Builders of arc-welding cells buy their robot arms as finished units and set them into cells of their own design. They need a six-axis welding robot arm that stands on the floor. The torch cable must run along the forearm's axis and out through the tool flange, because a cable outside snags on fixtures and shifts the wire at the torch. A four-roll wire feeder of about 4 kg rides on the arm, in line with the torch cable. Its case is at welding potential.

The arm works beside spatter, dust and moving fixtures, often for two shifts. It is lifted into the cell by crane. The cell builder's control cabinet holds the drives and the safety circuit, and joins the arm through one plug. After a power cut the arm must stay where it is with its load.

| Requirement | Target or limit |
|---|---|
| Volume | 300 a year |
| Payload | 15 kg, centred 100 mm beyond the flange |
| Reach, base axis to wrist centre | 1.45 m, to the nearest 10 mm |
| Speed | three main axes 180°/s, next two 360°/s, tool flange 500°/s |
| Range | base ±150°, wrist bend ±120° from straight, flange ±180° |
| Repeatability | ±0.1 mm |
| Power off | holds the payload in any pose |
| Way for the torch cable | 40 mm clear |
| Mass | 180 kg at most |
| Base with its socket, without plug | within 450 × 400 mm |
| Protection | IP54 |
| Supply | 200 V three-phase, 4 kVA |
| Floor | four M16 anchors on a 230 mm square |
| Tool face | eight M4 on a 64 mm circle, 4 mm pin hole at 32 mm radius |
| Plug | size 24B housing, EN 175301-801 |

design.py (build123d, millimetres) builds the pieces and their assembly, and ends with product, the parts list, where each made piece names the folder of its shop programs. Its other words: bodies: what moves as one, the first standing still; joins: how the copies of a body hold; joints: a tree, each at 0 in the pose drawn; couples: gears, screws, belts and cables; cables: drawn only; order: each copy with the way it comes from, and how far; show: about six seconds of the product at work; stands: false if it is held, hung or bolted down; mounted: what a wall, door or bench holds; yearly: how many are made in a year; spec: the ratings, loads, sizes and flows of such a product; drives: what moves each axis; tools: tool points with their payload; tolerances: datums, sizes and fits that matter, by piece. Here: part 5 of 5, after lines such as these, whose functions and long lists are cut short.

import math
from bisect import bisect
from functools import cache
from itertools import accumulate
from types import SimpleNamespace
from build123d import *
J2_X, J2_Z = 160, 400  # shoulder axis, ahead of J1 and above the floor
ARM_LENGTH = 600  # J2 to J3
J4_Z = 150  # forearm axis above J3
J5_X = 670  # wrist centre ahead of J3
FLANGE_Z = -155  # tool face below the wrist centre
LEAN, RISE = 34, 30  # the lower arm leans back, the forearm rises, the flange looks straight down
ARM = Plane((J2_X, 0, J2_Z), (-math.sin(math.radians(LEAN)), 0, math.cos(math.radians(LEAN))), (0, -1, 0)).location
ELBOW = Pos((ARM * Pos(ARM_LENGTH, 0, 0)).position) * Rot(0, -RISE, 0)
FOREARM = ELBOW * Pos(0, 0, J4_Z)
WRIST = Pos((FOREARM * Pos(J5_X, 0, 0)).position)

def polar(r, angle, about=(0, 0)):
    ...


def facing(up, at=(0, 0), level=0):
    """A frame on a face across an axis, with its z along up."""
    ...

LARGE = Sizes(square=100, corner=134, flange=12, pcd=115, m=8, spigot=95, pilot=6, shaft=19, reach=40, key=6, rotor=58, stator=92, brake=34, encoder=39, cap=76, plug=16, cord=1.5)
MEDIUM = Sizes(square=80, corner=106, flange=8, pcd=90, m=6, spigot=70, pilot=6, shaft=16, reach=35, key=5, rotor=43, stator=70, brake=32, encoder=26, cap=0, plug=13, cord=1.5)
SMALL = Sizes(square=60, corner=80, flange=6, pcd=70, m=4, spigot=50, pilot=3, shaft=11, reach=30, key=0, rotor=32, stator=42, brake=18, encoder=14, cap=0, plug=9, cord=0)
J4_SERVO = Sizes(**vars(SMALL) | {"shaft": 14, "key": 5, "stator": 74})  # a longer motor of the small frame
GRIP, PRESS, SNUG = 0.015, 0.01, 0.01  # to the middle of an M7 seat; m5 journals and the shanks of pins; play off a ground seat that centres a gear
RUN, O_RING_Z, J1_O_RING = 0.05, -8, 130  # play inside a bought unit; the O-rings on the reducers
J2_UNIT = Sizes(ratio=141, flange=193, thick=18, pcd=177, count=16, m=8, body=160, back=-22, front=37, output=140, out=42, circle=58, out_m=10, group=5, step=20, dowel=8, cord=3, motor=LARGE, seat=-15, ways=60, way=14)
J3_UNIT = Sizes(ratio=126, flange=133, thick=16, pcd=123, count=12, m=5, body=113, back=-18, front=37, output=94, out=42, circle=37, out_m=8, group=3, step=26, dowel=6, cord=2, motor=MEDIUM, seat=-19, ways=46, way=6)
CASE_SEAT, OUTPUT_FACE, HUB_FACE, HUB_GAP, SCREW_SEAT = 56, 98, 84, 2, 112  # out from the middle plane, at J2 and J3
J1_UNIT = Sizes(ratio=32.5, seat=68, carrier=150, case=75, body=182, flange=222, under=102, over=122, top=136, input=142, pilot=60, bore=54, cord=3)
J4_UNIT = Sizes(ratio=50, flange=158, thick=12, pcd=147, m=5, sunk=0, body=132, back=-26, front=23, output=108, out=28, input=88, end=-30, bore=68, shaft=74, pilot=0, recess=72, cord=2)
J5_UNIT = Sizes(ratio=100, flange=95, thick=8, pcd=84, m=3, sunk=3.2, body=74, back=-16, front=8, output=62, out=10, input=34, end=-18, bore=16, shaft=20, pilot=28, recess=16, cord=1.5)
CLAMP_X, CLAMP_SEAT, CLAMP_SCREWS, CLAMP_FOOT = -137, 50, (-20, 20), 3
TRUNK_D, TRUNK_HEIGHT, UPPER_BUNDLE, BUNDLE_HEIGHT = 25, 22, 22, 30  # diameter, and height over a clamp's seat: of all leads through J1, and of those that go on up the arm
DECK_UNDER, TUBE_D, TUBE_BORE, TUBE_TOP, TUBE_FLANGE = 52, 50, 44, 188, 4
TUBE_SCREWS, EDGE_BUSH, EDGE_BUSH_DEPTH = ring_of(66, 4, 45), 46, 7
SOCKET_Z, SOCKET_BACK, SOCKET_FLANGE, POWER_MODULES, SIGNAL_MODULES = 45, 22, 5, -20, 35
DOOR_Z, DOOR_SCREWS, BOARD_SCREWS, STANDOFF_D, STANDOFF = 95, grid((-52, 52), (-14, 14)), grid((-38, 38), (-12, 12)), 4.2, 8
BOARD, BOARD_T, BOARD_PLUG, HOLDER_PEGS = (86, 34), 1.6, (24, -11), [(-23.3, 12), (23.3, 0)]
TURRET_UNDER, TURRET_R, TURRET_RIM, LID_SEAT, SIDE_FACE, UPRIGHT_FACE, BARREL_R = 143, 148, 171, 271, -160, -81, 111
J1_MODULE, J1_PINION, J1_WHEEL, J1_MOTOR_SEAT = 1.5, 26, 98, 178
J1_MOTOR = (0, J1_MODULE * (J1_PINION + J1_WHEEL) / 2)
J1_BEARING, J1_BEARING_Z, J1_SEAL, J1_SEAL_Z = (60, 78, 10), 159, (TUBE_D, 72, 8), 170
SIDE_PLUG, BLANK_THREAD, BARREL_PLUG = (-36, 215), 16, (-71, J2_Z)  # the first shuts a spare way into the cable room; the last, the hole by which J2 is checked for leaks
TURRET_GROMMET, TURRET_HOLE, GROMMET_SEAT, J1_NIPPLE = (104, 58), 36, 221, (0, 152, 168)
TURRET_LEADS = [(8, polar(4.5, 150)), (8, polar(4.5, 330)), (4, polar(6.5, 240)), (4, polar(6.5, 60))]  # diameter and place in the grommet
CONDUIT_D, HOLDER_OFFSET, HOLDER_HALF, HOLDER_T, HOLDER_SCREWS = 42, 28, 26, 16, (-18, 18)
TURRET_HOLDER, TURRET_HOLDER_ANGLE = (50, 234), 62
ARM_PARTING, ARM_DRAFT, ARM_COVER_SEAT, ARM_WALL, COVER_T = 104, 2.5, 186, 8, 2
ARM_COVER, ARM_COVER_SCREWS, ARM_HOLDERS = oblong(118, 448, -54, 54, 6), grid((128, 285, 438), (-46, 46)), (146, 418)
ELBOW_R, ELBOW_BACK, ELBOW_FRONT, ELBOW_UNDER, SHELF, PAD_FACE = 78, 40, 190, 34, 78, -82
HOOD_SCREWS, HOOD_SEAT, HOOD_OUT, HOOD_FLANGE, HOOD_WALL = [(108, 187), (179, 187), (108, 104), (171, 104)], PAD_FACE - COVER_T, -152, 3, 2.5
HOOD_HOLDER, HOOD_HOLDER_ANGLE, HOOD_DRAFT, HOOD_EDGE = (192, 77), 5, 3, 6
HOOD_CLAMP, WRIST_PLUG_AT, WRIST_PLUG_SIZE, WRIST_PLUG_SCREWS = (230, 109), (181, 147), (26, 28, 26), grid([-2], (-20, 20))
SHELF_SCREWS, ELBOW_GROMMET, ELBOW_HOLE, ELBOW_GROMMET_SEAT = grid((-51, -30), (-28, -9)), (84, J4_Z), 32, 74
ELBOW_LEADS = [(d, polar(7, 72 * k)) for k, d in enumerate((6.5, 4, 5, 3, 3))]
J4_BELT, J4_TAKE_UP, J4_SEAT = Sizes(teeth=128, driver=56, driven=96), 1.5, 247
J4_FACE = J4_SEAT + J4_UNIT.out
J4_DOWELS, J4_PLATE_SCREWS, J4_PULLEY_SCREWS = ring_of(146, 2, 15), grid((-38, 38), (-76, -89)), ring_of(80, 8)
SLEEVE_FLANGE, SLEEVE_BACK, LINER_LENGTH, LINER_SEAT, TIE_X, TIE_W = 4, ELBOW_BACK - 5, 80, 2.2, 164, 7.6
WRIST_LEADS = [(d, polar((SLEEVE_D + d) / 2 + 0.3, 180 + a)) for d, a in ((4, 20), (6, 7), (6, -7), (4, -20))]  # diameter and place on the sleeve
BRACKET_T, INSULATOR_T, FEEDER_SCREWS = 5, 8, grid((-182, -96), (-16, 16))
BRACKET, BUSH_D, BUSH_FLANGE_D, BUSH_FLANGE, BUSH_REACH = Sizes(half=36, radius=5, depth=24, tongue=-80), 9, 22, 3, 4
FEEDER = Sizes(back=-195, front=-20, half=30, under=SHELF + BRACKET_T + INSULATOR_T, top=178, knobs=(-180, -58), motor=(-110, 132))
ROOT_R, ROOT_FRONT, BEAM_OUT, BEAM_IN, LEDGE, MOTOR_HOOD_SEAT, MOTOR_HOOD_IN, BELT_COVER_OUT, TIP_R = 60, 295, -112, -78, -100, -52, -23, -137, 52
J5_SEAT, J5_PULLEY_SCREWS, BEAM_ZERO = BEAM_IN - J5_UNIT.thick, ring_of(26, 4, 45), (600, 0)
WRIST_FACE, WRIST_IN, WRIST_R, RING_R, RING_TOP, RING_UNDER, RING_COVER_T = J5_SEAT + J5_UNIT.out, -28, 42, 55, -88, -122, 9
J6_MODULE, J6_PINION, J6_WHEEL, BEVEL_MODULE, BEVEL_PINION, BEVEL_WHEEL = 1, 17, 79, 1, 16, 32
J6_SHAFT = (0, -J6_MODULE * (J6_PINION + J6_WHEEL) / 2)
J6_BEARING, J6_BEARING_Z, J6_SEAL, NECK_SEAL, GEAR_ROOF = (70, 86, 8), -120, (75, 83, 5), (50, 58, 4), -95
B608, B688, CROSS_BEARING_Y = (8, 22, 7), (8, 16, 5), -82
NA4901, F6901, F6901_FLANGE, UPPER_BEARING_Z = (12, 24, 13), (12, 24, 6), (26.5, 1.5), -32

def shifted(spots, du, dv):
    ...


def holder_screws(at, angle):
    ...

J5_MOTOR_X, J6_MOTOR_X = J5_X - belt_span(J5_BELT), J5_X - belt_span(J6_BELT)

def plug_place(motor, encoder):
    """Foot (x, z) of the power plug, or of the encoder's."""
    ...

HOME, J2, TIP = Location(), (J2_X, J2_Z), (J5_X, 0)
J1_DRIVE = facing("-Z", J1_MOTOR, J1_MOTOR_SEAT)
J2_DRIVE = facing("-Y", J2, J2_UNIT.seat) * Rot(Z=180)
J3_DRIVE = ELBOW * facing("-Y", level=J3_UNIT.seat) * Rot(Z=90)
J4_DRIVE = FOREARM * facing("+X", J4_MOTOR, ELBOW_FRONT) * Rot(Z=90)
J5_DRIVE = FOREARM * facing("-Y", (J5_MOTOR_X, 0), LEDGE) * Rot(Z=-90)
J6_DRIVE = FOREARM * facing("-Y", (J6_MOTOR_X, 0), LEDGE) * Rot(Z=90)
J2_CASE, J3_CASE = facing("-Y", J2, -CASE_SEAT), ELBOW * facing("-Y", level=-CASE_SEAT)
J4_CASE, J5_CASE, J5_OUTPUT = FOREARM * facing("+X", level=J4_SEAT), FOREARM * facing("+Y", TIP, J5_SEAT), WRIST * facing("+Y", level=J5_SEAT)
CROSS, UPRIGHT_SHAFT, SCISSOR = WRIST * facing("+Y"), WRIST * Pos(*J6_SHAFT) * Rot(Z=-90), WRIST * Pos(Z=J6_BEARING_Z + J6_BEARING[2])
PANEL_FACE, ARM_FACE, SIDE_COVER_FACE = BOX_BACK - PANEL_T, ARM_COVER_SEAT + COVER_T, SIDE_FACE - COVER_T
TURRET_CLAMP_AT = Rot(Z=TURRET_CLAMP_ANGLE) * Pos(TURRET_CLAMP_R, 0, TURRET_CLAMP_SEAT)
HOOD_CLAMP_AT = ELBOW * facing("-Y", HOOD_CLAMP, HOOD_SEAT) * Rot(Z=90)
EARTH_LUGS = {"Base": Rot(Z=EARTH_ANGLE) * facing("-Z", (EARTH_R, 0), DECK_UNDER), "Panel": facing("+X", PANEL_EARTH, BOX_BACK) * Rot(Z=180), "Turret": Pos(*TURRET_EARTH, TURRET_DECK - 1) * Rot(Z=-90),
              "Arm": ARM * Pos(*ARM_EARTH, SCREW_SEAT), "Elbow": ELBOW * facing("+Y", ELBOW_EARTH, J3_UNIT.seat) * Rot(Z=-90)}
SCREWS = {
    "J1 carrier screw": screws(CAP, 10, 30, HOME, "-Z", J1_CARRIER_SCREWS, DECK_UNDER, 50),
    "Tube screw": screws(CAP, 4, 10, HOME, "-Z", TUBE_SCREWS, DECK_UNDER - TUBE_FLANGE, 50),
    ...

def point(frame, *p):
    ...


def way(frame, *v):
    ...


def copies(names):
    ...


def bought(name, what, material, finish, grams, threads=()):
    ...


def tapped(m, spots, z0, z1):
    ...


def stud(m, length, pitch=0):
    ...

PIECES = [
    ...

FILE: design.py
    bought("Eye bolt", "eye bolt DIN580 M8, 140 kg, steel C15E, zinc-plated", "steel", "zinc steel", 47, stud(8, 13)),
    bought("Turret grommet", f"slit rubber grommet for a {TURRET_HOLE} mm hole, four leads", "rubber NBR", "black rubber", 11), bought("Elbow grommet", f"slit rubber grommet for a {ELBOW_HOLE} mm hole, five leads", "rubber NBR", "black rubber", 9),
    bought("Edge bush", f"nylon edge bush for a {EDGE_BUSH} mm hole", "PA6", "black plastic", 3), bought("Lead tie", f"cable tie {TIE_W} wide", "PA6", "black plastic", 3),
    *[bought(f"{name} clamp", f"split, lined block clamp for a cable bundle, {d} mm", "PA6", "black plastic", 10) for name, d in (("Harness", TRUNK_D), ("Turret", TRUNK_D), ("Hood", UPPER_BUNDLE))], {"Clinch nut": {"bought": "CLINCH M4"}},
    *[bought(f"{name} earth lug", "crimp ring terminal M4, toothed ring, 1.5-2.5 mm2", "copper, tinned", "tin", 0.8) for name in EARTH_LUGS],
    bought("Side plug", f"blanking plug M{BLANK_THREAD}x1.5, hexagon head, nickel-plated brass", "brass", "nickel", 14, stud(BLANK_THREAD, 8, 1.5)),
    bought("Side plug nut", f"lock nut M{BLANK_THREAD}x1.5, brass", "brass", "brass", 3, [{**stud(BLANK_THREAD, 3, 1.5)[0], "male": False}]),
    *[bought(f"{name} conduit holder", f"split conduit holder for {CONDUIT_D} mm corrugated tube, two M5 inserts", "PA6-GF30", "black plastic", 34, tapped(5, holder_screws((0, 0), 0), 0, -10)) for name in ("Turret", "Arm", "Hood")],
    bought("Main socket", "modular heavy-duty connector, size 24B bulkhead housing with gasket, keyed: 8 contacts 690 V 40 A, 8 of 500 V 16 A, 24 of 250 V 10 A, 50 signal contacts, earthed frame", "aluminium", "grey paint", 420),
    bought("Wrist connector", "hybrid connector pair with mounting feet, keyed and latched: 18 contacts 250 V 16 A, 18 signal contacts", "PA6-GF30", "black plastic", 30),
    bought("Wire feeder", "wire feeder, four rolls, with gear motor 42 V 80 W and tachometer", "aluminium", "black paint", 3800, tapped(6, FEEDER_SCREWS, FEEDER.under, FEEDER.under + 13)),
    bought("Insulating bush", f"insulating shoulder washer M6, flange {BUSH_FLANGE_D}", "PPS-GF40", "black plastic", 2.2), {"Stand-off": {"bought": f"STANDOFF M3x{STANDOFF}"}},
    *[{name: {"bought": s.bought, "finish": "blackened steel"}} for name, s in SCREWS.items()],
]

BODIES = {
    "base": "Base",
    "turret": "Turret, J1 reducer case, J1 O-ring, J1 case screw, Centre bearing outer ring, J1 seal, Stop pin, J1 grease nipple, Barrel plug, Side plug, Side plug nut, J1 stator, J1 brake, J1 encoder, J1 motor O-ring, "
              "J1 motor screw, Turret lid, Lid screw, Eye bolt, Turret grommet, Turret clamp, Turret clamp screw, Turret earth lug, Turret earth screw, Side cover, Side cover screw, Turret conduit holder, Turret holder screw, J2 reducer case, J2 O-ring, J2 case screw, "
              "J2 grease nipple, J2 stator, J2 brake, J2 encoder, J2 motor O-ring, J2 motor screw",
    "centre gear": "Centre gear, J1 reducer input, Centre gear screw, Centre bearing inner ring",
    "J1 rotor": "J1 rotor, J1 pinion, J1 set screw",
    "J2 rotor": "J2 rotor, J2 reducer input",
    "lower arm": "Lower arm, J2 reducer output, J2 pin, J2 output screw, J3 reducer output, J3 pin, J3 output screw, Arm cover, Arm cover screw, Arm conduit holder, Arm holder screw, "
                 "J2 stop washer, J2 stop screw, J2 stop sleeve, J3 stop washer, J3 stop screw, J3 stop sleeve, Arm earth lug, Arm earth screw, "
                 "J2 output washer, J3 output washer, J2 outlet O-ring, J3 outlet O-ring, J2 vent plug, J3 vent plug",

    "elbow": "Elbow housing, J3 reducer case, J3 O-ring, J3 case screw, J3 grease nipple, J3 stator, J3 brake, J3 encoder, J3 motor O-ring, J3 motor screw, Hood plate, Clinch nut, Hood clamp, Hood clamp screw, Cable hood, Cable hood screw, "
             "Hood well screw, Hood conduit holder, Hood holder screw, Wrist connector, Connector screw, Elbow earth lug, Elbow earth screw, "
             "Hatch, Hatch screw, Elbow grommet, Feeder bracket, Bracket screw, Insulator, Wire feeder, Insulating bush, Feeder washer, Feeder screw, J4 motor plate, J4 plate screw, Gear case dowel, Gear case pin, "
             "J4 stator, J4 brake, J4 encoder, J4 motor screw, J4 belt, J4 gear case, J4 belt cover, J4 cover screw, J4 drive screw, J4 reducer case, J4 O-ring, J4 case screw",
    "J3 rotor": "J3 rotor, J3 reducer input",
    "J4 input": "J4 pulley, J4 reducer input, J4 pulley screw",
    "J4 rotor": "J4 rotor, J4 motor pulley, J4 set screw",
    "forearm": "Forearm, J4 reducer output, J4 pin, Root washer, Root screw, Liner, Guide sleeve, Sleeve screw, Lead tie, Belt cover, Belt cover screw, Motor hood, Motor hood screw, Motor plate, Motor plate screw, J5 stator, J5 brake, J5 encoder, "
               "J5 motor screw, J6 stator, J6 brake, J6 encoder, J6 motor screw, J5 belt, J6 belt, J5 reducer case, J5 O-ring, J5 case screw",
    "J5 input": "J5 pulley, J5 reducer input, J5 pulley screw, Pulley bearing outer ring, Cross shaft seal",
    "J5 rotor": "J5 rotor, J5 motor pulley, J5 set screw",
    "J6 rotor": "J6 rotor, J6 motor pulley, J6 set screw",
    "wrist": "Wrist housing, J5 reducer output, J5 pin, Load ring, Wrist screw, Bevel bearing outer ring, Pinion shim, Upper bearing outer ring, Lower bearing outer ring, Top cap, Bevel cap, Wrist cover, Wrist cover screw, "
             "Grease plug, Hub vent plug, Ring vent plug, Cable guard, Guard screw, Neck seal, Ring cover, Ring cover screw, Bearing shim, Flange seal, Flange bearing outer ring",
    "cross shaft": "Cross shaft, J6 pulley, Pulley key, Pulley washer, J6 pulley screw, Pulley bearing inner ring, Bevel bearing inner ring, Bevel pinion, Pinion pin",
    "pinion shaft": "Pinion shaft, Shaft shim, Bevel wheel, Wheel key, Wheel washer, Wheel screw, Upper bearing inner ring, Shaft spacer, Lower bearing inner ring",
    "flange": "Flange, Ring gear, Ring gear screw, Counter gear, Gear spring, Shoulder screw, Flange bearing inner ring",  # the counter gear yields by a tenth of a millimetre, which is no joint here
}
PRESSED = {
    "Stand-off": "Battery door", "J1 pin": "J1 reducer carrier", "J2 pin": "J2 reducer output", "J3 pin": "J3 reducer output", "J4 pin": "J4 reducer output", "J5 pin": "J5 reducer output",
    "Gear case dowel": "Elbow housing", "Gear case pin": "Elbow housing", "J1 seal": "Turret", "Cross shaft seal": "J5 reducer input", "Neck seal": "Wrist housing", "Flange seal": "Ring cover", "Top cap": "Wrist housing", "Bevel cap": "Wrist housing",
    "Turret grommet": "Turret", "Elbow grommet": "Elbow housing", "Edge bush": "Cable tube", "Centre bearing inner ring": "Centre gear", "Centre bearing outer ring": "Turret",
    "Clinch nut": "Hood plate", "Stop pin": "Turret", "Pinion pin": "Cross shaft",
}


def hinge(name, on, moves, frame, axis=(0, 0, 1), limits=None):
    return {"name": name, "type": "hinge", "on": on, "moves": moves, "at": point(frame, 0, 0, 0), "axis": way(frame, *axis), **({"range": limits} if limits else {})}


def couple(follows, drive, ratio, between, **more):
    return {"follows": follows, "drive": drive, **({"ratio": ratio} if ratio else {}), "between": copies(between), **more}


def seated(face, *bores):
    """A casting's tolerances: it seats on a face and is located by its first two bores. A bore is a point on it, with its fit and position if they are finer than H8 and 0.1."""
    features = [{"at": list(bore[:3]), **dict(zip(("size", "position"), bore[3:] or ("H8", 0.1))), "ra": 1.6} for bore in bores]
    return {"general": "ISO 2768-mK", "datums": [list(face), *[f["at"] for f in features[:2]]], "features": features}


def drive(axis, rated, peak, speed, **more):
    return {"joint": axis, "by": copies(f"{axis} stator, {axis} rotor"), "rated": rated, "peak": peak, "speed": speed, "brake": True, **more}


# ---------------------------------------------------------------- order of assembly
def put(names, frame=None, *direction, travel=60):
    return {"put": [names] if names[0] == "@" else copies(names), **({"from": way(frame, *direction), "travel": travel} if frame else {})}


def driven(name):
    return put(name, SCREWS[name].places[0], 0, 0, 1, travel=SCREWS[name].travel)


def laid(name):
    return {"put": copies(name), "in_place": "wound"}  # an O-ring is stretched into its groove, and a belt is laid on slack and then tensioned


def built(name, steps, *direction, travel):
    return [{"group": name, "steps": steps}, put("@" + name, *direction, travel=travel)]


def motor(axis):
    return put(f"{axis} stator, {axis} rotor, {axis} brake, {axis} encoder")


def unit(axis, middle="output"):
    return [put(f"{axis} reducer case, {axis} reducer {middle}, {axis} reducer input"), laid(f"{axis} O-ring")]


def stop(name, frame, travel):
    return [put(f"{name} stop washer", frame, *DOWN, travel=travel), driven(f"{name} stop screw"), put(f"{name} stop sleeve", frame, *DOWN, travel=travel)]


def earthed(name):
    return [put(f"{name} earth lug", EARTH_LUGS[name], *UP, travel=SCREWS[f"{name} earth screw"].travel), driven(f"{name} earth screw")]


def rings(name):
    return f"{name} bearing inner ring, {name} bearing outer ring"


UP, DOWN, AHEAD, BACK, LEFT, RIGHT = (0, 0, 1), (0, 0, -1), (1, 0, 0), (-1, 0, 0), (0, 1, 0), (0, -1, 0)
TURRET_STEPS = [
    put("Turret"), put("J1 seal", HOME, *DOWN, travel=70),
    *built("J1 reducer", [*unit("J1", "carrier"), put("J1 pin", HOME, *DOWN, travel=20), put("Centre gear", HOME, *UP, travel=20), driven("Centre gear screw"), put(rings("Centre"), HOME, *UP, travel=20)], HOME, *DOWN, travel=60),
    driven("J1 case screw"), put("Stop pin", HOME, *DOWN, travel=70), driven("Barrel plug"), put("J1 grease nipple", HOME, *LEFT, travel=20),
    *built("J1 motor", [motor("J1"), laid("J1 motor O-ring"), put("J1 pinion", HOME, *DOWN, travel=40), driven("J1 set screw")], HOME, *UP, travel=150), driven("J1 motor screw"),
    *built("J2 reducer", [*unit("J2"), put("J2 pin", HOME, *RIGHT, travel=20)], HOME, *RIGHT, travel=80), driven("J2 case screw"),
    put("J2 grease nipple", HOME, *LEFT, travel=40),
    *built("J2 motor", [motor("J2"), laid("J2 motor O-ring")], HOME, *LEFT, travel=80), driven("J2 motor screw"), put("Turret grommet", HOME, *UP, travel=20),
    *earthed("Turret"), put("Turret clamp", HOME, *UP, travel=110), driven("Turret clamp screw"),
]
J4_STEPS = [
    put("J4 gear case"),
    *built("J4 reducer", [*unit("J4"), put("J4 pin", ELBOW, *AHEAD, travel=15), put("J4 pulley", ELBOW, *BACK, travel=20), driven("J4 pulley screw")], ELBOW, *AHEAD, travel=70), driven("J4 case screw"),
]
ELBOW_STEPS = [
    put("Elbow housing"),
    *built("J3 reducer", [*unit("J3"), put("J3 pin", ELBOW, *RIGHT, travel=20)], ELBOW, *RIGHT, travel=70), driven("J3 case screw"),
    put("J3 grease nipple", ELBOW, *LEFT, travel=45), *earthed("Elbow"),
    *built("J3 motor", [motor("J3"), laid("J3 motor O-ring")], ELBOW, *LEFT, travel=80), driven("J3 motor screw"),
    put("Elbow grommet", ELBOW, *LEFT, travel=20), put("Gear case dowel, Gear case pin", ELBOW, *AHEAD, travel=20),
    *built("J4 motor", [put("J4 motor plate"), {**motor("J4"), "from": way(ELBOW, *BACK), "travel": 40}, driven("J4 motor screw"),
                        put("J4 motor pulley", ELBOW, *AHEAD, travel=30), driven("J4 set screw")], ELBOW, *AHEAD, travel=120),
    # The belt is hung on the motor's pulley in the open, and the reducer's pulley, which has no flanges, slides into its slack loop. It is tensioned as the plate's screws are tightened.
    laid("J4 belt"), *built("J4 drive", J4_STEPS, ELBOW, *AHEAD, travel=60), driven("J4 drive screw"), driven("J4 plate screw"), put("J4 belt cover", ELBOW, *AHEAD, travel=100), driven("J4 cover screw"),
]
FLANGE_STEPS = [
    put("Flange"), *built("ring cover", [put("Ring cover"), put("Flange seal", HOME, *DOWN, travel=10)], HOME, *UP, travel=55),
    put("Bearing shim", HOME, *UP, travel=45), put(rings("Flange"), HOME, *UP, travel=45), put("Ring gear", HOME, *UP, travel=35), driven("Ring gear screw"),
    put("Gear spring", HOME, *UP, travel=30), put("Counter gear", HOME, *UP, travel=25), put("Shoulder screw", HOME, *UP, travel=35),
]
WRIST_STEPS = [
    put("Wrist housing"), put("Neck seal", HOME, *DOWN, travel=35), put(rings("Lower"), HOME, *DOWN, travel=45), {"put": ["Pinion shim-1"], "from": list(RIGHT), "travel": 15},
    *built("cross shaft", [put("Cross shaft"), put(rings("Bevel"), HOME, *LEFT, travel=30), put("Bevel pinion", HOME, *LEFT, travel=25), put("Pinion pin", HOME, *AHEAD, travel=20)], HOME, *RIGHT, travel=30),
    {"put": ["Pinion shim-2"], "from": list(RIGHT), "travel": 50},
    put("Wrist cover", HOME, *RIGHT, travel=15), driven("Wrist cover screw"), put("Grease plug", HOME, *RIGHT, travel=20), driven("Hub vent plug"),
]
# The upright shaft goes in after the wrist's screws, since it stands in front of two of them.
# The thin half of the wheel meets the pinion first: the shaft is then held, and the flange turned against the springs until the thick half follows.
J6_STEPS = [
    put("Shaft spacer", HOME, *UP, travel=130), {**put(rings("Upper")), "path": [[0, 0, 12], [0, 45, 0]]}, put("Shaft shim", HOME, *UP, travel=75), put("Bevel wheel", HOME, *LEFT, travel=45),
    put("Pinion shaft", HOME, *DOWN, travel=120), put("Wheel key", HOME, *UP, travel=70), put("Wheel washer", HOME, *UP, travel=55), driven("Wheel screw"),
    *built("flange", FLANGE_STEPS, HOME, *DOWN, travel=45), driven("Ring cover screw"), driven("Ring vent plug"), put("Top cap", HOME, *UP, travel=15), put("Bevel cap", HOME, *LEFT, travel=15),
]
# The harness comes made up: its plugs pass every hole before grommet or guide sleeve go in. It is drawn in as the links go on, and the gear rooms are greased last; neither is a step here
ORDER = [
    put("Base"), driven("Deck plug"), driven("J1 vent plug"), put("J1 outlet O-ring", HOME, *UP, travel=80), *built("turret", TURRET_STEPS, HOME, *UP, travel=100), driven("J1 carrier screw"),
    *built("stop block", [put("Stop block"), *[{"put": [pad], "from": list(side), "travel": 20} for pad, side in zip(copies("Stop pad"), (AHEAD, BACK))]], HOME, *LEFT, travel=50), driven("Stop block screw"),
    *built("cable tube", [put("Cable tube"), laid("Tube O-ring"), *[{"put": [bush], "from": list(end), "travel": 12} for bush, end in zip(copies("Edge bush"), (UP, DOWN))]], HOME, *DOWN, travel=200), driven("Tube screw"),
    *built("lower arm", [put("Lower arm"), *stop("J2", ARM, 30), *stop("J3", ARM, 20), *earthed("Arm"), put("J2 outlet O-ring, J3 outlet O-ring", ARM, *DOWN, travel=25), driven("J2 vent plug"), driven("J3 vent plug")], HOME, *RIGHT, travel=90),
    *[{**put("J2 output washer", ARM, *UP, travel=60), "put": [washer]} for washer in copies("J2 output washer")], driven("J2 output screw"),
    *built("elbow", ELBOW_STEPS, HOME, *LEFT, travel=60), put("J3 output washer", ARM, *UP, travel=60), driven("J3 output screw"),
    *built("forearm", [put("Forearm"), put("Liner", FOREARM, *BACK, travel=10)], FOREARM, *AHEAD, travel=140), put("Root washer", FOREARM, *AHEAD, travel=30), driven("Root screw"),
    put("Guide sleeve", FOREARM, *AHEAD, travel=270), driven("Sleeve screw"), {"put": ["Lead tie-1"], "in_place": "tied"},
    *built("J5 reducer", [*unit("J5"), put("J5 pin", HOME, *LEFT, travel=12)], HOME, *LEFT, travel=40), driven("J5 case screw"),
    *built("wrist", WRIST_STEPS, HOME, *LEFT, travel=60), put("Load ring", HOME, *LEFT, travel=45), driven("Wrist screw"), *J6_STEPS, put("Cable guard", HOME, *UP, travel=130), driven("Guard screw"),
    put("Cross shaft seal", HOME, *RIGHT, travel=35), put("J5 pulley", HOME, *RIGHT, travel=30), driven("J5 pulley screw"), put(rings("Pulley"), HOME, *RIGHT, travel=20),
    put("Pulley key", HOME, *RIGHT, travel=15), put("J6 pulley", HOME, *RIGHT, travel=20), put("Pulley washer", HOME, *RIGHT, travel=10), driven("J6 pulley screw"),
    put("Motor plate", HOME, *RIGHT, travel=20), driven("Motor plate screw"),
    *[step for axis in ("J5", "J6") for step in (*built(f"{axis} motor", [motor(axis), put(f"{axis} motor pulley", HOME, *RIGHT, travel=30), driven(f"{axis} set screw")], HOME, *LEFT, travel=100), driven(f"{axis} motor screw"))],
    laid("J5 belt"), laid("J6 belt"), put("Belt cover", HOME, *RIGHT, travel=30), driven("Belt cover screw"), {"put": ["Motor hood-1"], "path": [[0, 30, 0], point(Rot(Y=-RISE), 15, 0, 0), [0, 95, 0]]}, driven("Motor hood screw"),
    put("Feeder bracket", ELBOW, *UP, travel=40), driven("Bracket screw"), put("Insulator", ELBOW, *UP, travel=20), put("Wire feeder", ELBOW, *UP, travel=60), put("Insulating bush", ELBOW, *DOWN, travel=35), put("Feeder washer", ELBOW, *DOWN, travel=30), driven("Feeder screw"),
    *built("hood plate", [put("Hood plate"), put("Clinch nut", HOME, *LEFT, travel=10), put("Hood conduit holder", HOME, *RIGHT, travel=15), driven("Hood holder screw")], HOME, *RIGHT, travel=30), put("Hood clamp", HOME, *RIGHT, travel=20), driven("Hood clamp screw"),
    put("Wrist connector", HOME, *RIGHT, travel=20), driven("Connector screw"),
    put("Cable hood", HOME, *RIGHT, travel=70), driven("Cable hood screw"), driven("Hood well screw"), put("Hatch", ELBOW, *DOWN, travel=15), driven("Hatch screw"),
    *built("arm cover", [put("Arm cover"), put("Arm conduit holder", ARM, *DOWN, travel=15), driven("Arm holder screw")], HOME, *RIGHT, travel=70), driven("Arm cover screw"),
    *built("side cover", [put("Side cover"), put("Turret conduit holder", HOME, *LEFT, travel=15), driven("Turret holder screw"), put("Side plug", HOME, *RIGHT, travel=15), put("Side plug nut", HOME, *LEFT, travel=15)], HOME, *RIGHT, travel=70), driven("Side cover screw"),
    put("Turret lid", HOME, *UP, travel=30), driven("Lid screw"), put("Eye bolt", HOME, *UP, travel=30),
    put("Harness clamp", HOME, *DOWN, travel=60), driven("Clamp screw"), *earthed("Base"),
    *built("connector plate", [put("Connector plate"), *earthed("Panel"), put("Main socket", HOME, *BACK, travel=30), driven("Socket screw")], HOME, *BACK, travel=30), driven("Panel screw"),
    *built("battery door", [put("Battery door"), put("Stand-off", HOME, *BACK, travel=12), put("Battery board", HOME, *AHEAD, travel=10), driven("Board screw")], HOME, *BACK, travel=40), driven("Door screw"),
    put("Bottom plate", HOME, *DOWN, travel=20), driven("Bottom screw"),
]


FRAMES = {"base": HOME, "turret": HOME, "lower arm": ARM, "elbow": ELBOW, "forearm": FOREARM}


def route(body, *stations):
    """Stations (x, y, z, heading x, y, z) in a link's frame."""
    return [[body, point(FRAMES[body], *s[:3]), way(FRAMES[body], *s[3:])] for s in stations]


def lane(stations, u, v, side=(0, 0, 1)):
    """The way of one lead of a bundle, u and v off its middle."""
    side, found = Vector(side), []
    for body, at, heading in stations:
        ahead = Vector(heading)
        if found:
            before = Vector(found[-1][2])
            side -= (before + ahead) * (side.dot(ahead) / (1 + before.dot(ahead)))
        side = (side - ahead * side.dot(ahead)).normalized()
        found.append([body, [round(c, 2) for c in Vector(at) + side * u + ahead.cross(side) * v], heading])
    return found


def plugged(body, frame, motor, encoder, side=0):
    """The end of a lead in a motor's plug: on its top, or on one side of it. Plug and socket are drawn as one block."""
    x, z = plug_place(motor, encoder)
    return [[body, point(frame, x + motor.plug / 2, side * motor.plug, z), way(frame, 0, -side, 0)] if side else [body, point(frame, x + motor.plug, 0, z), way(frame, -1, 0, 0)]]


def cable(d, stations, finish="black rubber"):
    return {"d": d, "finish": finish, "through": stations}


def from_socket(signal, u, v):
    return route("base", (PANEL_FACE + SOCKET_BACK, (SIGNAL_MODULES if signal else POWER_MODULES) - v, SOCKET_Z + u, 1, 0, 0))


def to_lug(body, name):
    return [[body, point(EARTH_LUGS[name], 17, 0, 2.2), way(EARTH_LUGS[name], *BACK)]]


def packed(sizes):
    """The places of the upper bundle's leads: the first in its middle, the others round it."""
    ends = list(accumulate(sizes[1:]))
    return [(0, 0), *[polar((UPPER_BUNDLE - d) / 2 - 0.2, 360 * (end - d / 2) / ends[-1]) for d, end in zip(sizes[1:], ends)]]


def slant(angle):
    return math.cos(math.radians(angle)), 0, math.sin(math.radians(angle))


def held(x, y, z, angle, along):
    return x + along * slant(angle)[0], y, z + along * slant(angle)[2], *slant(angle)


def through_holder(x):
    return [(x + side * HOLDER_T / 2, 0, ARM_COVER_SEAT - HOLDER_OFFSET, *AHEAD) for side in (-1, 1)]


def through_clamp(body, frame, height):
    return [[body, point(frame, x, 0, height), way(frame, *AHEAD)] for x in (-5, 5)]


TURRET_MOUTH = TURRET_HOLDER[0], SIDE_FACE + HOLDER_OFFSET, TURRET_HOLDER[1], TURRET_HOLDER_ANGLE
HOOD_END = HOOD_HOLDER[0], HOOD_SEAT - HOLDER_OFFSET, HOOD_HOLDER[1], HOOD_HOLDER_ANGLE
# One conduit runs from the turret to the cable hood. Each of its two bows is longer than its joint's longest span, and bends to no less than R 70 at the ends of the range:
# so it is of the highly flexible polyurethane kind that is made for that, and the leads lie loose in it. It is drawn without its ribs
CONDUIT = (route("turret", held(*TURRET_MOUTH, -8), held(*TURRET_MOUTH, 8), (136, -185, 336, 0.45, -0.43, 0.81), (149, -195, 403, -0.11, 0.15, 1))
           + route("lower arm", *through_holder(ARM_HOLDERS[0]), (200, 0, 153, *AHEAD), (364, 0, 153, *AHEAD), *through_holder(ARM_HOLDERS[1]), (559, 17, 160, 1, -0.2, 0))
           + route("elbow", (62, -149, 48, 0.92, 0.24, 0.32), held(*HOOD_END, -8), held(*HOOD_END, 8)))
# All leads pass J1 as one loose bundle in a greased sheath. It is free for 0.95 m between its two clamps, most of it in a loop under the deck,
# so that J1 twists it by 180 degrees a metre at most; no lead in it bends to less than 4.5 of its diameters.
LOOP_Z = 24
J1_TRUNK = (through_clamp("base", facing("-Z", (CLAMP_X, 0), CLAMP_SEAT), TRUNK_HEIGHT)
            + route("base", (-85, -34, LOOP_Z, 0.34, -0.94, 0), (0, -102, LOOP_Z, *AHEAD), (104, 0, LOOP_Z, *LEFT), (-4, 118, LOOP_Z, -1, 0.2, 0), (-64, 74, LOOP_Z, -0.1, -1, 0), (-38, 25, LOOP_Z, 0.84, -0.54, 0), (4, -2, 74, *UP))
            + route("turret", (2, 3, 156, *UP)) + through_clamp("turret", TURRET_CLAMP_AT, TRUNK_HEIGHT))
TRUNK_LANES = [(-0.3, 8.1), (7.7, 2.4), (-4.7, 3.4), (5.8, 8.3), (0.5, 0.8), (4.9, -8.7), (4.8, -3.6), (-3.4, -10.1), (1.8, -10.5),
               (-0.5, -6.1), (-4.4, -1.5), (-6.9, -6), (-6.5, 7.8), (-9.1, 0.7), (9.5, -3.5), (8.1, -6.9), (-9.2, 5.3)]  # the places of its leads, those of J1 and J2 first
LOWER_TRUNK = route("turret", (-48, -118, 239, 0.9, -0.65, 0.05), (0, -116, 232, 1, 0.55, -0.2), (70, -50, 196, 0.5, 1, -0.25), (93, 30, 181, 0.4, 1, 0))
TO_ARM = route("turret", (-54, -115, 220, 0.15, -0.5, -0.8), (-8, -131, 196, 1, 0, -0.05)) + CONDUIT[:6]
UPPER_TRUNK = TO_ARM + CONDUIT[6:] + through_clamp("elbow", HOOD_CLAMP_AT, BUNDLE_HEIGHT)
LOWER_LEADS = [
    (False, (0, -4.5), route("turret", (102, 78, 269, -0.25, 0.6, 0.8)) + plugged("turret", J1_DRIVE, LARGE, False)),
    (False, (0, 4.5), route("turret", (65, 71, 372, -0.15, 0.35, 1)) + plugged("turret", J2_DRIVE, LARGE, False)),
    (True, (6.5, 0), route("turret", (86, 84, 306, -0.4, 0.4, 0.8)) + plugged("turret", J1_DRIVE, LARGE, True)),
    (True, (-6.5, 0), route("turret", (88, 116, 380, -0.1, 0.4, 1)) + plugged("turret", J2_DRIVE, LARGE, True)),
]


def through_j1(signal, k):
    return from_socket(signal, *TRUNK_LANES[k]) + lane(J1_TRUNK, *TRUNK_LANES[k])


def out_of_turret(hole):
    return route("turret", *[(*shifted([hole], *TURRET_GROMMET)[0], GROMMET_SEAT + z, *UP) for z in (-11, 7)])


def out_of_elbow(k):
    """Past the wrist connector, under the guide sleeve, and out through the grommet."""
    (_, (u, v)), (x, z) = ELBOW_LEADS[k], ELBOW_GROMMET
    inside = route("elbow", (184, -123, 146, -1, -0.05, -0.1), (144, -84, 132, -0.35, 1, -0.15), (132, -54, 126, -0.6, 1, -0.2), (100, -36, 120, -1, 0.6, -0.25), (74, 0, 112, *LEFT), (x - 2, 38, 136, 0.1, 0.7, 0.7))
    return lane(inside, 0.7 * u, 0.7 * v) + route("elbow", *[(x + u, ELBOW_GROMMET_SEAT + y, z - v, *LEFT) for y in (-10, 5)])


def at_connector(k, side):
    """The place of a lead on the connector's face: side 1 toward the conduit, -1 toward the motors."""
    (x, z), (length, _, height) = WRIST_PLUG_AT, WRIST_PLUG_SIZE
    return route("elbow", (x + side * length / 2, HOOD_SEAT - height * (0.8, 0.45)[k % 2], z + 8.5 * (k // 2 - 1), *BACK))


def to_forearm(k):
    """One loose turn round the guide sleeve takes up the twist of J4; from the tie on, the lead turns with the forearm."""
    (y, z), x = WRIST_LEADS[k][1], 7 * k
    coil = route("elbow", (142, -75, J4_Z - 5 + x, -0.2, 1, 0.1), (122 - x, -42, J4_Z + 26, -0.6, 0.6, 0.6), (112 - x, 0, J4_Z + 48, 0, 1, 0), (120 - x, 44, J4_Z, 0.2, 0, -1), (134 - x, 0, J4_Z - 32, 0.45, -1, 0),
                 (146 - x / 2, *polar(28, 217 - x, (0, J4_Z)), 1, *polar(1, 126 - x)))
    return coil + route("forearm", *[(x, y, z, *AHEAD) for x in (TIE_X, J4_FACE + 3)], (ROOT_FRONT + 2, -29, z, 1, 0, 0.9 / z))


def to_plug(frame, motor, encoder, side):
    y, z = LEDGE - plug_place(SMALL, encoder)[1], side * (motor.square + motor.plug) / 2
    past = [(J6_MOTOR_X + SMALL.square / 2, y, z, *AHEAD)] if frame is J5_DRIVE else []
    return route("forearm", (316, y / 2 - 14, side * 21, 0.4, (y + 29) / 40, side), (338, y, z, *AHEAD), *past) + plugged("forearm", frame, motor, encoder, side)


# Diameter, whether it carries signals, and the way on: of the leads that leave the elbow, and of those behind the wrist connector.
OUTSIDE_LEADS = [(d, signal, out_of_elbow(k) + end) for k, ((d, _), (signal, end)) in enumerate(zip(ELBOW_LEADS, (
    (False, route("elbow", (88, 104, 118, -0.1, 0, -1), (58, 70, 52, -1, -0.2, -0.3)) + plugged("elbow", J3_DRIVE, MEDIUM, False, -1)),
    (True, route("elbow", (84, 112, 112, -0.1, 0, -1), (58, 96, 50, -1, 0, -0.3)) + plugged("elbow", J3_DRIVE, MEDIUM, True, -1)),
    (False, route("elbow", (46, 104, 142, *BACK), (FEEDER.motor[0] + 30, FEEDER.half + 70, FEEDER.motor[1], *BACK))),
    (True, route("elbow", (46, 112, 152, *BACK), (FEEDER.motor[0] + 30, FEEDER.half + 80, FEEDER.motor[1], *BACK))),
    (False, route("elbow", (82, 96, 132, 0, 0, -1), (62, 50, 62, -0.2, -0.7, -0.7), (45, 8, 31, -0.1, -1, 0)) + to_lug("elbow", "Elbow")))))]
PARTED_LEADS = [
    (6.5, False, route("elbow", (137, -76, 128, -0.5, 1, -0.35), (116, -34, 110, -0.4, 1, -0.2)) + plugged("elbow", J4_DRIVE, J4_SERVO, False, 1)),
    (4, True, route("elbow", (132, -70, 134, -0.7, 1, -0.3), (98, -32, 110, -0.5, 1, -0.3)) + plugged("elbow", J4_DRIVE, J4_SERVO, True, 1)),
    *[(WRIST_LEADS[k][0], signal, to_forearm(k) + to_plug(frame, motor, signal, side))
      for k, frame, motor, signal, side in ((1, J5_DRIVE, SMALL, False, -1), (0, J5_DRIVE, SMALL, True, -1), (2, J6_DRIVE, SMALL, False, 1), (3, J6_DRIVE, SMALL, True, 1))],
]
UPPER_LEADS = [
    *[(d, signal, UPPER_TRUNK, end) for d, signal, end in OUTSIDE_LEADS], *[(d, signal, UPPER_TRUNK, at_connector(k, 1)) for k, (d, signal, _) in enumerate(PARTED_LEADS)],
    (3, False, [], route("turret", (-78, -90, 226, -1, 0.2, -0.6), (-92, -56, 182, 0.1, 1, -0.7)) + to_lug("turret", "Turret")),
    (3, False, TO_ARM, route("lower arm", (170, -14, 146, 0, 0, -1), (146, -6, 123, -1, 0.2, -0.4)) + to_lug("lower arm", "Arm")),  # it leaves the conduit by a sealed branch behind the cover
]
UPPER_LANES = packed([lead[0] for lead in UPPER_LEADS])
# The battery's lead has a loop that lets the door come out with the board on it.
BATTERY_LEAD = route("base", (PANEL_FACE + 14, BOARD_PLUG[0], DOOR_Z + BOARD_PLUG[1], 1, 0, 0), (-170, 0, 104, 0, -1, 0.3), (-160, -44, 92, 0, 0, -1), (-160, 10, 72, 0, 1, -0.2),
                     (PANEL_FACE + SOCKET_BACK, SIGNAL_MODULES + 12, SOCKET_Z + 12, -1, 0, 0))
EARTH_WIRES = [from_socket(False, 0, 28) + route("base", (-130, -52, 46, 1, -0.3, 0), (-92, -70, 47, 1, 0, 0)) + to_lug("base", "Base"),
               from_socket(False, 12, 28) + route("base", (-180, -34, 66, 0, 1, 0.4), (-198, -10, 70, -1, 1, 0)) + to_lug("base", "Panel")]

product = {
    "name": "Six-axis hollow-arm welding robot arm",
    "yearly": 300,
    "pieces": {name: entry for piece in PIECES for name, entry in piece.items()},
    "bodies": {body: copies(names) for body, names in BODIES.items()},
    # Covers, caps and the joint faces of the gear rooms go on with liquid sealant, which is no piece here
    # Seals, caps and grommets are drawn as they sit, without their squeeze
    "joins": [*[[copy, f"{seat}-1", "press"] for name, seat in PRESSED.items() for copy in copies(name)],
              *[[*pair, "press"] for pair in zip(copies("J2 stop sleeve, J3 stop sleeve"), copies("J2 stop screw, J3 stop screw"))], ["Lead tie-1", "Guide sleeve-1", "tie"],
              ["Liner-1", "Forearm-1", "glue"], ["Pulley bearing outer ring-1", "J5 pulley-1", "glue"],  # retaining compound
              *[[ring, "Wrist housing-1", "glue"] for ring in copies("Upper bearing outer ring, Lower bearing outer ring")],  # retaining compound
              *[[pad, "Stop block-1", "glue"] for pad in copies("Stop pad")]],
    "joints": [
        hinge("J1", "base", "turret", Pos(Z=J1_UNIT.under), UP, [-170, 170]),
        hinge("J2", "turret", "lower arm", J2_CASE, DOWN, [LEAN - 90, LEAN + 155]),
        hinge("J3", "lower arm", "elbow", J3_CASE, UP, [-76, 194]),
        hinge("J4", "elbow", "forearm", J4_CASE, UP, [-155, 155]),  # J1 to J3 have stops 1 to 3 degrees past their ranges; J4 to J6 have the controller's limits only
        hinge("J5", "forearm", "wrist", J5_CASE, UP, [-225 - RISE, 45 - RISE]),
        hinge("J6", "wrist", "flange", WRIST * Pos(Z=J6_BEARING_Z), UP, [-205, 205]),
        hinge("centre gear", "turret", "centre gear", Pos(Z=J1_BEARING_Z)), hinge("J1 rotor", "turret", "J1 rotor", J1_DRIVE, DOWN),
        hinge("J2 rotor", "turret", "J2 rotor", J2_DRIVE, DOWN), hinge("J3 rotor", "elbow", "J3 rotor", J3_DRIVE),
        hinge("J4 input", "elbow", "J4 input", J4_CASE), hinge("J4 rotor", "elbow", "J4 rotor", J4_DRIVE),
        hinge("J5 input", "forearm", "J5 input", J5_CASE), hinge("J5 rotor", "forearm", "J5 rotor", J5_DRIVE, DOWN),
        hinge("pinion shaft", "wrist", "pinion shaft", UPRIGHT_SHAFT * Pos(Z=GEAR_ROOF)), hinge("cross shaft", "wrist", "cross shaft", CROSS * Pos(Z=CROSS_BEARING_Y)),
        hinge("J6 rotor", "forearm", "J6 rotor", J6_DRIVE, DOWN),
    ],
    "couples": [
        couple("centre gear", "J1", J1_UNIT.ratio, "J1 reducer input, J1 reducer carrier", unit=True), couple("J1 rotor", "centre gear", -J1_WHEEL / J1_PINION, "J1 pinion, Centre gear"),
        couple("J2 rotor", "J2", J2_UNIT.ratio, "J2 reducer input, J2 reducer output", unit=True), couple("J3 rotor", "J3", -J3_UNIT.ratio, "J3 reducer input, J3 reducer output", unit=True),
        couple("J4 input", "J4", -J4_UNIT.ratio, "J4 reducer input, J4 reducer output", unit=True), couple("J4 rotor", "J4 input", None, "J4 motor pulley, J4 pulley", belt="J4 belt-1"),
        couple("J5 input", "J5", -J5_UNIT.ratio, "J5 reducer input, J5 reducer output", unit=True), couple("J5 rotor", "J5 input", None, "J5 motor pulley, J5 pulley", belt="J5 belt-1"),
        couple("pinion shaft", "J6", -J6_WHEEL / J6_PINION, "Pinion shaft, Ring gear"), couple("cross shaft", "pinion shaft", -BEVEL_WHEEL / BEVEL_PINION, "Bevel pinion, Bevel wheel"),
        couple("J6 rotor", "cross shaft", None, "J6 motor pulley, J6 pulley", belt="J6 belt-1"),  # this rotor also turns with J5, which its drive makes up for
    ],
    "drives": [drive("J1", 490, 1200, 210), drive("J2", 600, 1500, 210), drive("J3", 245, 610, 210), drive("J4", 44, 110, 420), drive("J5", 45, 107, 360), drive("J6", 15, 36, 600, **{"with": "J5"})],
    "tools": [{"on": "Flange-1", "at": point(WRIST, 0, 0, FLANGE_Z), "payload_kg": 15}],
    # The cabinet (three-phase 200 V, 4 kVA) holds the main breaker, the six drives, which trip on overload, the brake outputs and the two-channel stop circuit, which cuts motor power and drops the brakes.
    # Main socket, 40 A contacts: 200 V from the drives to J1 and J2 (9 A, 27 A peak, 1.5 mm2); 42 V, 3.5 A from the welding supply to the feeder, in a lead of its own.
    #   16 A contacts: J3 and J4 (4.5 A, 13 A peak, 0.75 mm2). 10 A contacts: J5 and J6 (1.5 A, 4.5 A peak, 0.5 mm2);
    #   and 24 V from the brake outputs (0.8 A each for J1 and J2, 0.45 A for J3, 0.3 A for the others), in the same six leads.
    #   Earthed frame: the earth core of each motor's lead, and wires of 2.5 mm2 to the lugs on base, connector plate, turret, lower arm and elbow. The forearm is earthed through its two motors.
    #   Signal contacts: 5 V, 0.9 A from the drives, and a serial pair to each of the six encoders in its own screened lead; the feeder's tachometer to the welding supply.
    # Wrist connector: the power and encoder leads of J4, J5 and J6 part there. Welding current, gas and wire reach the feeder with the welding kit, outside the robot.
    # Battery board: 3.6 V, 0.2 mA from its lithium cell through 100 ohms and a diode to the signal contacts, and from there in the encoder leads; its capacitor bridges twenty minutes without the cell.
    "cables": [
        cable(CONDUIT_D, CONDUIT, "black plastic"),
        *[cable(d, through_j1(signal, k) + lane(LOWER_TRUNK, u, v) + out_of_turret(hole) + end) for k, ((d, hole), (signal, (u, v), end)) in enumerate(zip(TURRET_LEADS, LOWER_LEADS))],
        *[cable(d, through_j1(signal, k) + lane(trunk, u, v) + end, "green rubber" if d == 3 and not signal else "black rubber")
          for k, ((d, signal, trunk, end), (u, v)) in enumerate(zip(UPPER_LEADS, UPPER_LANES), len(LOWER_LEADS))],
        *[cable(d, at_connector(k, -1) + end) for k, (d, _, end) in enumerate(PARTED_LEADS)],
        *[cable(1.6, lane(BATTERY_LEAD, 0, side), finish) for side, finish in ((-1.25, "red rubber"), (1.25, "black rubber"))],
        *[cable(3, wire, "green rubber") for wire in EARTH_WIRES],
    ],
    "tolerances": {
        "Base": seated((TUBE_D - 10, 0, J1_UNIT.seat), (J1_UNIT.carrier / 2, 0, J1_UNIT.seat + 2)),
        "Turret": seated((J1_UNIT.body / 2 + 10, 0, J1_UNIT.over), (J1_UNIT.body / 2, 0, J1_O_RING, "H7", 0.06), (J2_X + J2_UNIT.body / 2, -CASE_SEAT - O_RING_Z, J2_Z),
                         ((J1_BEARING[1] - GRIP) / 2, 0, J1_BEARING_Z + 5, "JS7", 0.04), (LARGE.spigot / 2, J1_MOTOR[1], J1_MOTOR_SEAT - 4, "H7", 0.05)),  # the last two hold J1's mesh within 0.045
        "Lower arm": seated((0, 0, OUTPUT_FACE), *[(x, unit.output / 2, OUTPUT_FACE - 2) for x, unit in ((0, J2_UNIT), (ARM_LENGTH, J3_UNIT))]),
        "Elbow housing": seated((J3_UNIT.flange / 2, -CASE_SEAT, 0), (J3_UNIT.body / 2, -CASE_SEAT - O_RING_Z, 0), *[(ELBOW_FRONT - 4, y, J4_Z + z + 2.5, "H7", 0.05) for y, z in J4_DOWELS]),
        "J4 gear case": seated((ELBOW_FRONT, 0, J4_UNIT.pcd / 2), (J4_SEAT + O_RING_Z, 0, J4_UNIT.body / 2, "H7", 0.05), *[(ELBOW_FRONT + 4, y, z + 2.5, "H7", 0.05) for y, z in J4_DOWELS]),
        "Forearm": seated((J4_FACE, 0, J4_UNIT.output / 2 - 5), (J4_FACE - 1, 0, J4_UNIT.output / 2), (J5_X + J5_UNIT.body / 2, J5_SEAT + O_RING_Z, 0)),
        # The axes of the bevel pair meet within 0.025, and the last mesh's centres stand within 0.025.
        "Wrist housing": seated((WRIST_R - 12, WRIST_FACE, 0), (B608[1] / 2, CROSS_BEARING_Y + 3, 0, "H7", 0.025), (NA4901[1] / 2, J6_SHAFT[1], GEAR_ROOF + 6, "H7", 0.025),
                                (J6_BEARING[1] / 2, 0, J6_BEARING_Z + 4, "H7", 0.025)),
    },
    "order": ORDER,
    "show": [
        {"move": {"J1": -85, "J2": 45, "J3": 5, "J5": -40}, "seconds": 1.2},
        {"move": {"J1": -25, "J2": 80, "J3": 12, "J4": 35, "J5": -70, "J6": -90}, "seconds": 1.2},
        {"move": {"J1": 25, "J2": 80, "J3": 12, "J4": -35, "J5": -70, "J6": 120}, "seconds": 2, "steady": True},
        {"move": {"J1": 90, "J2": 40, "J3": 25, "J4": -120, "J5": -150, "J6": 0}, "seconds": 1.2},
        {"move": {"J1": 0, "J2": 0, "J3": 0, "J4": 0, "J5": 0, "J6": 0}, "seconds": 1.2},
    ],
    "stands": False,
    "mounted": ["Base-1"],  # by four M16 anchor screws, which belong to the floor
    "spec": {"grams": 160000, "volts": 200, "watts": 4000, "ip": 54},
}
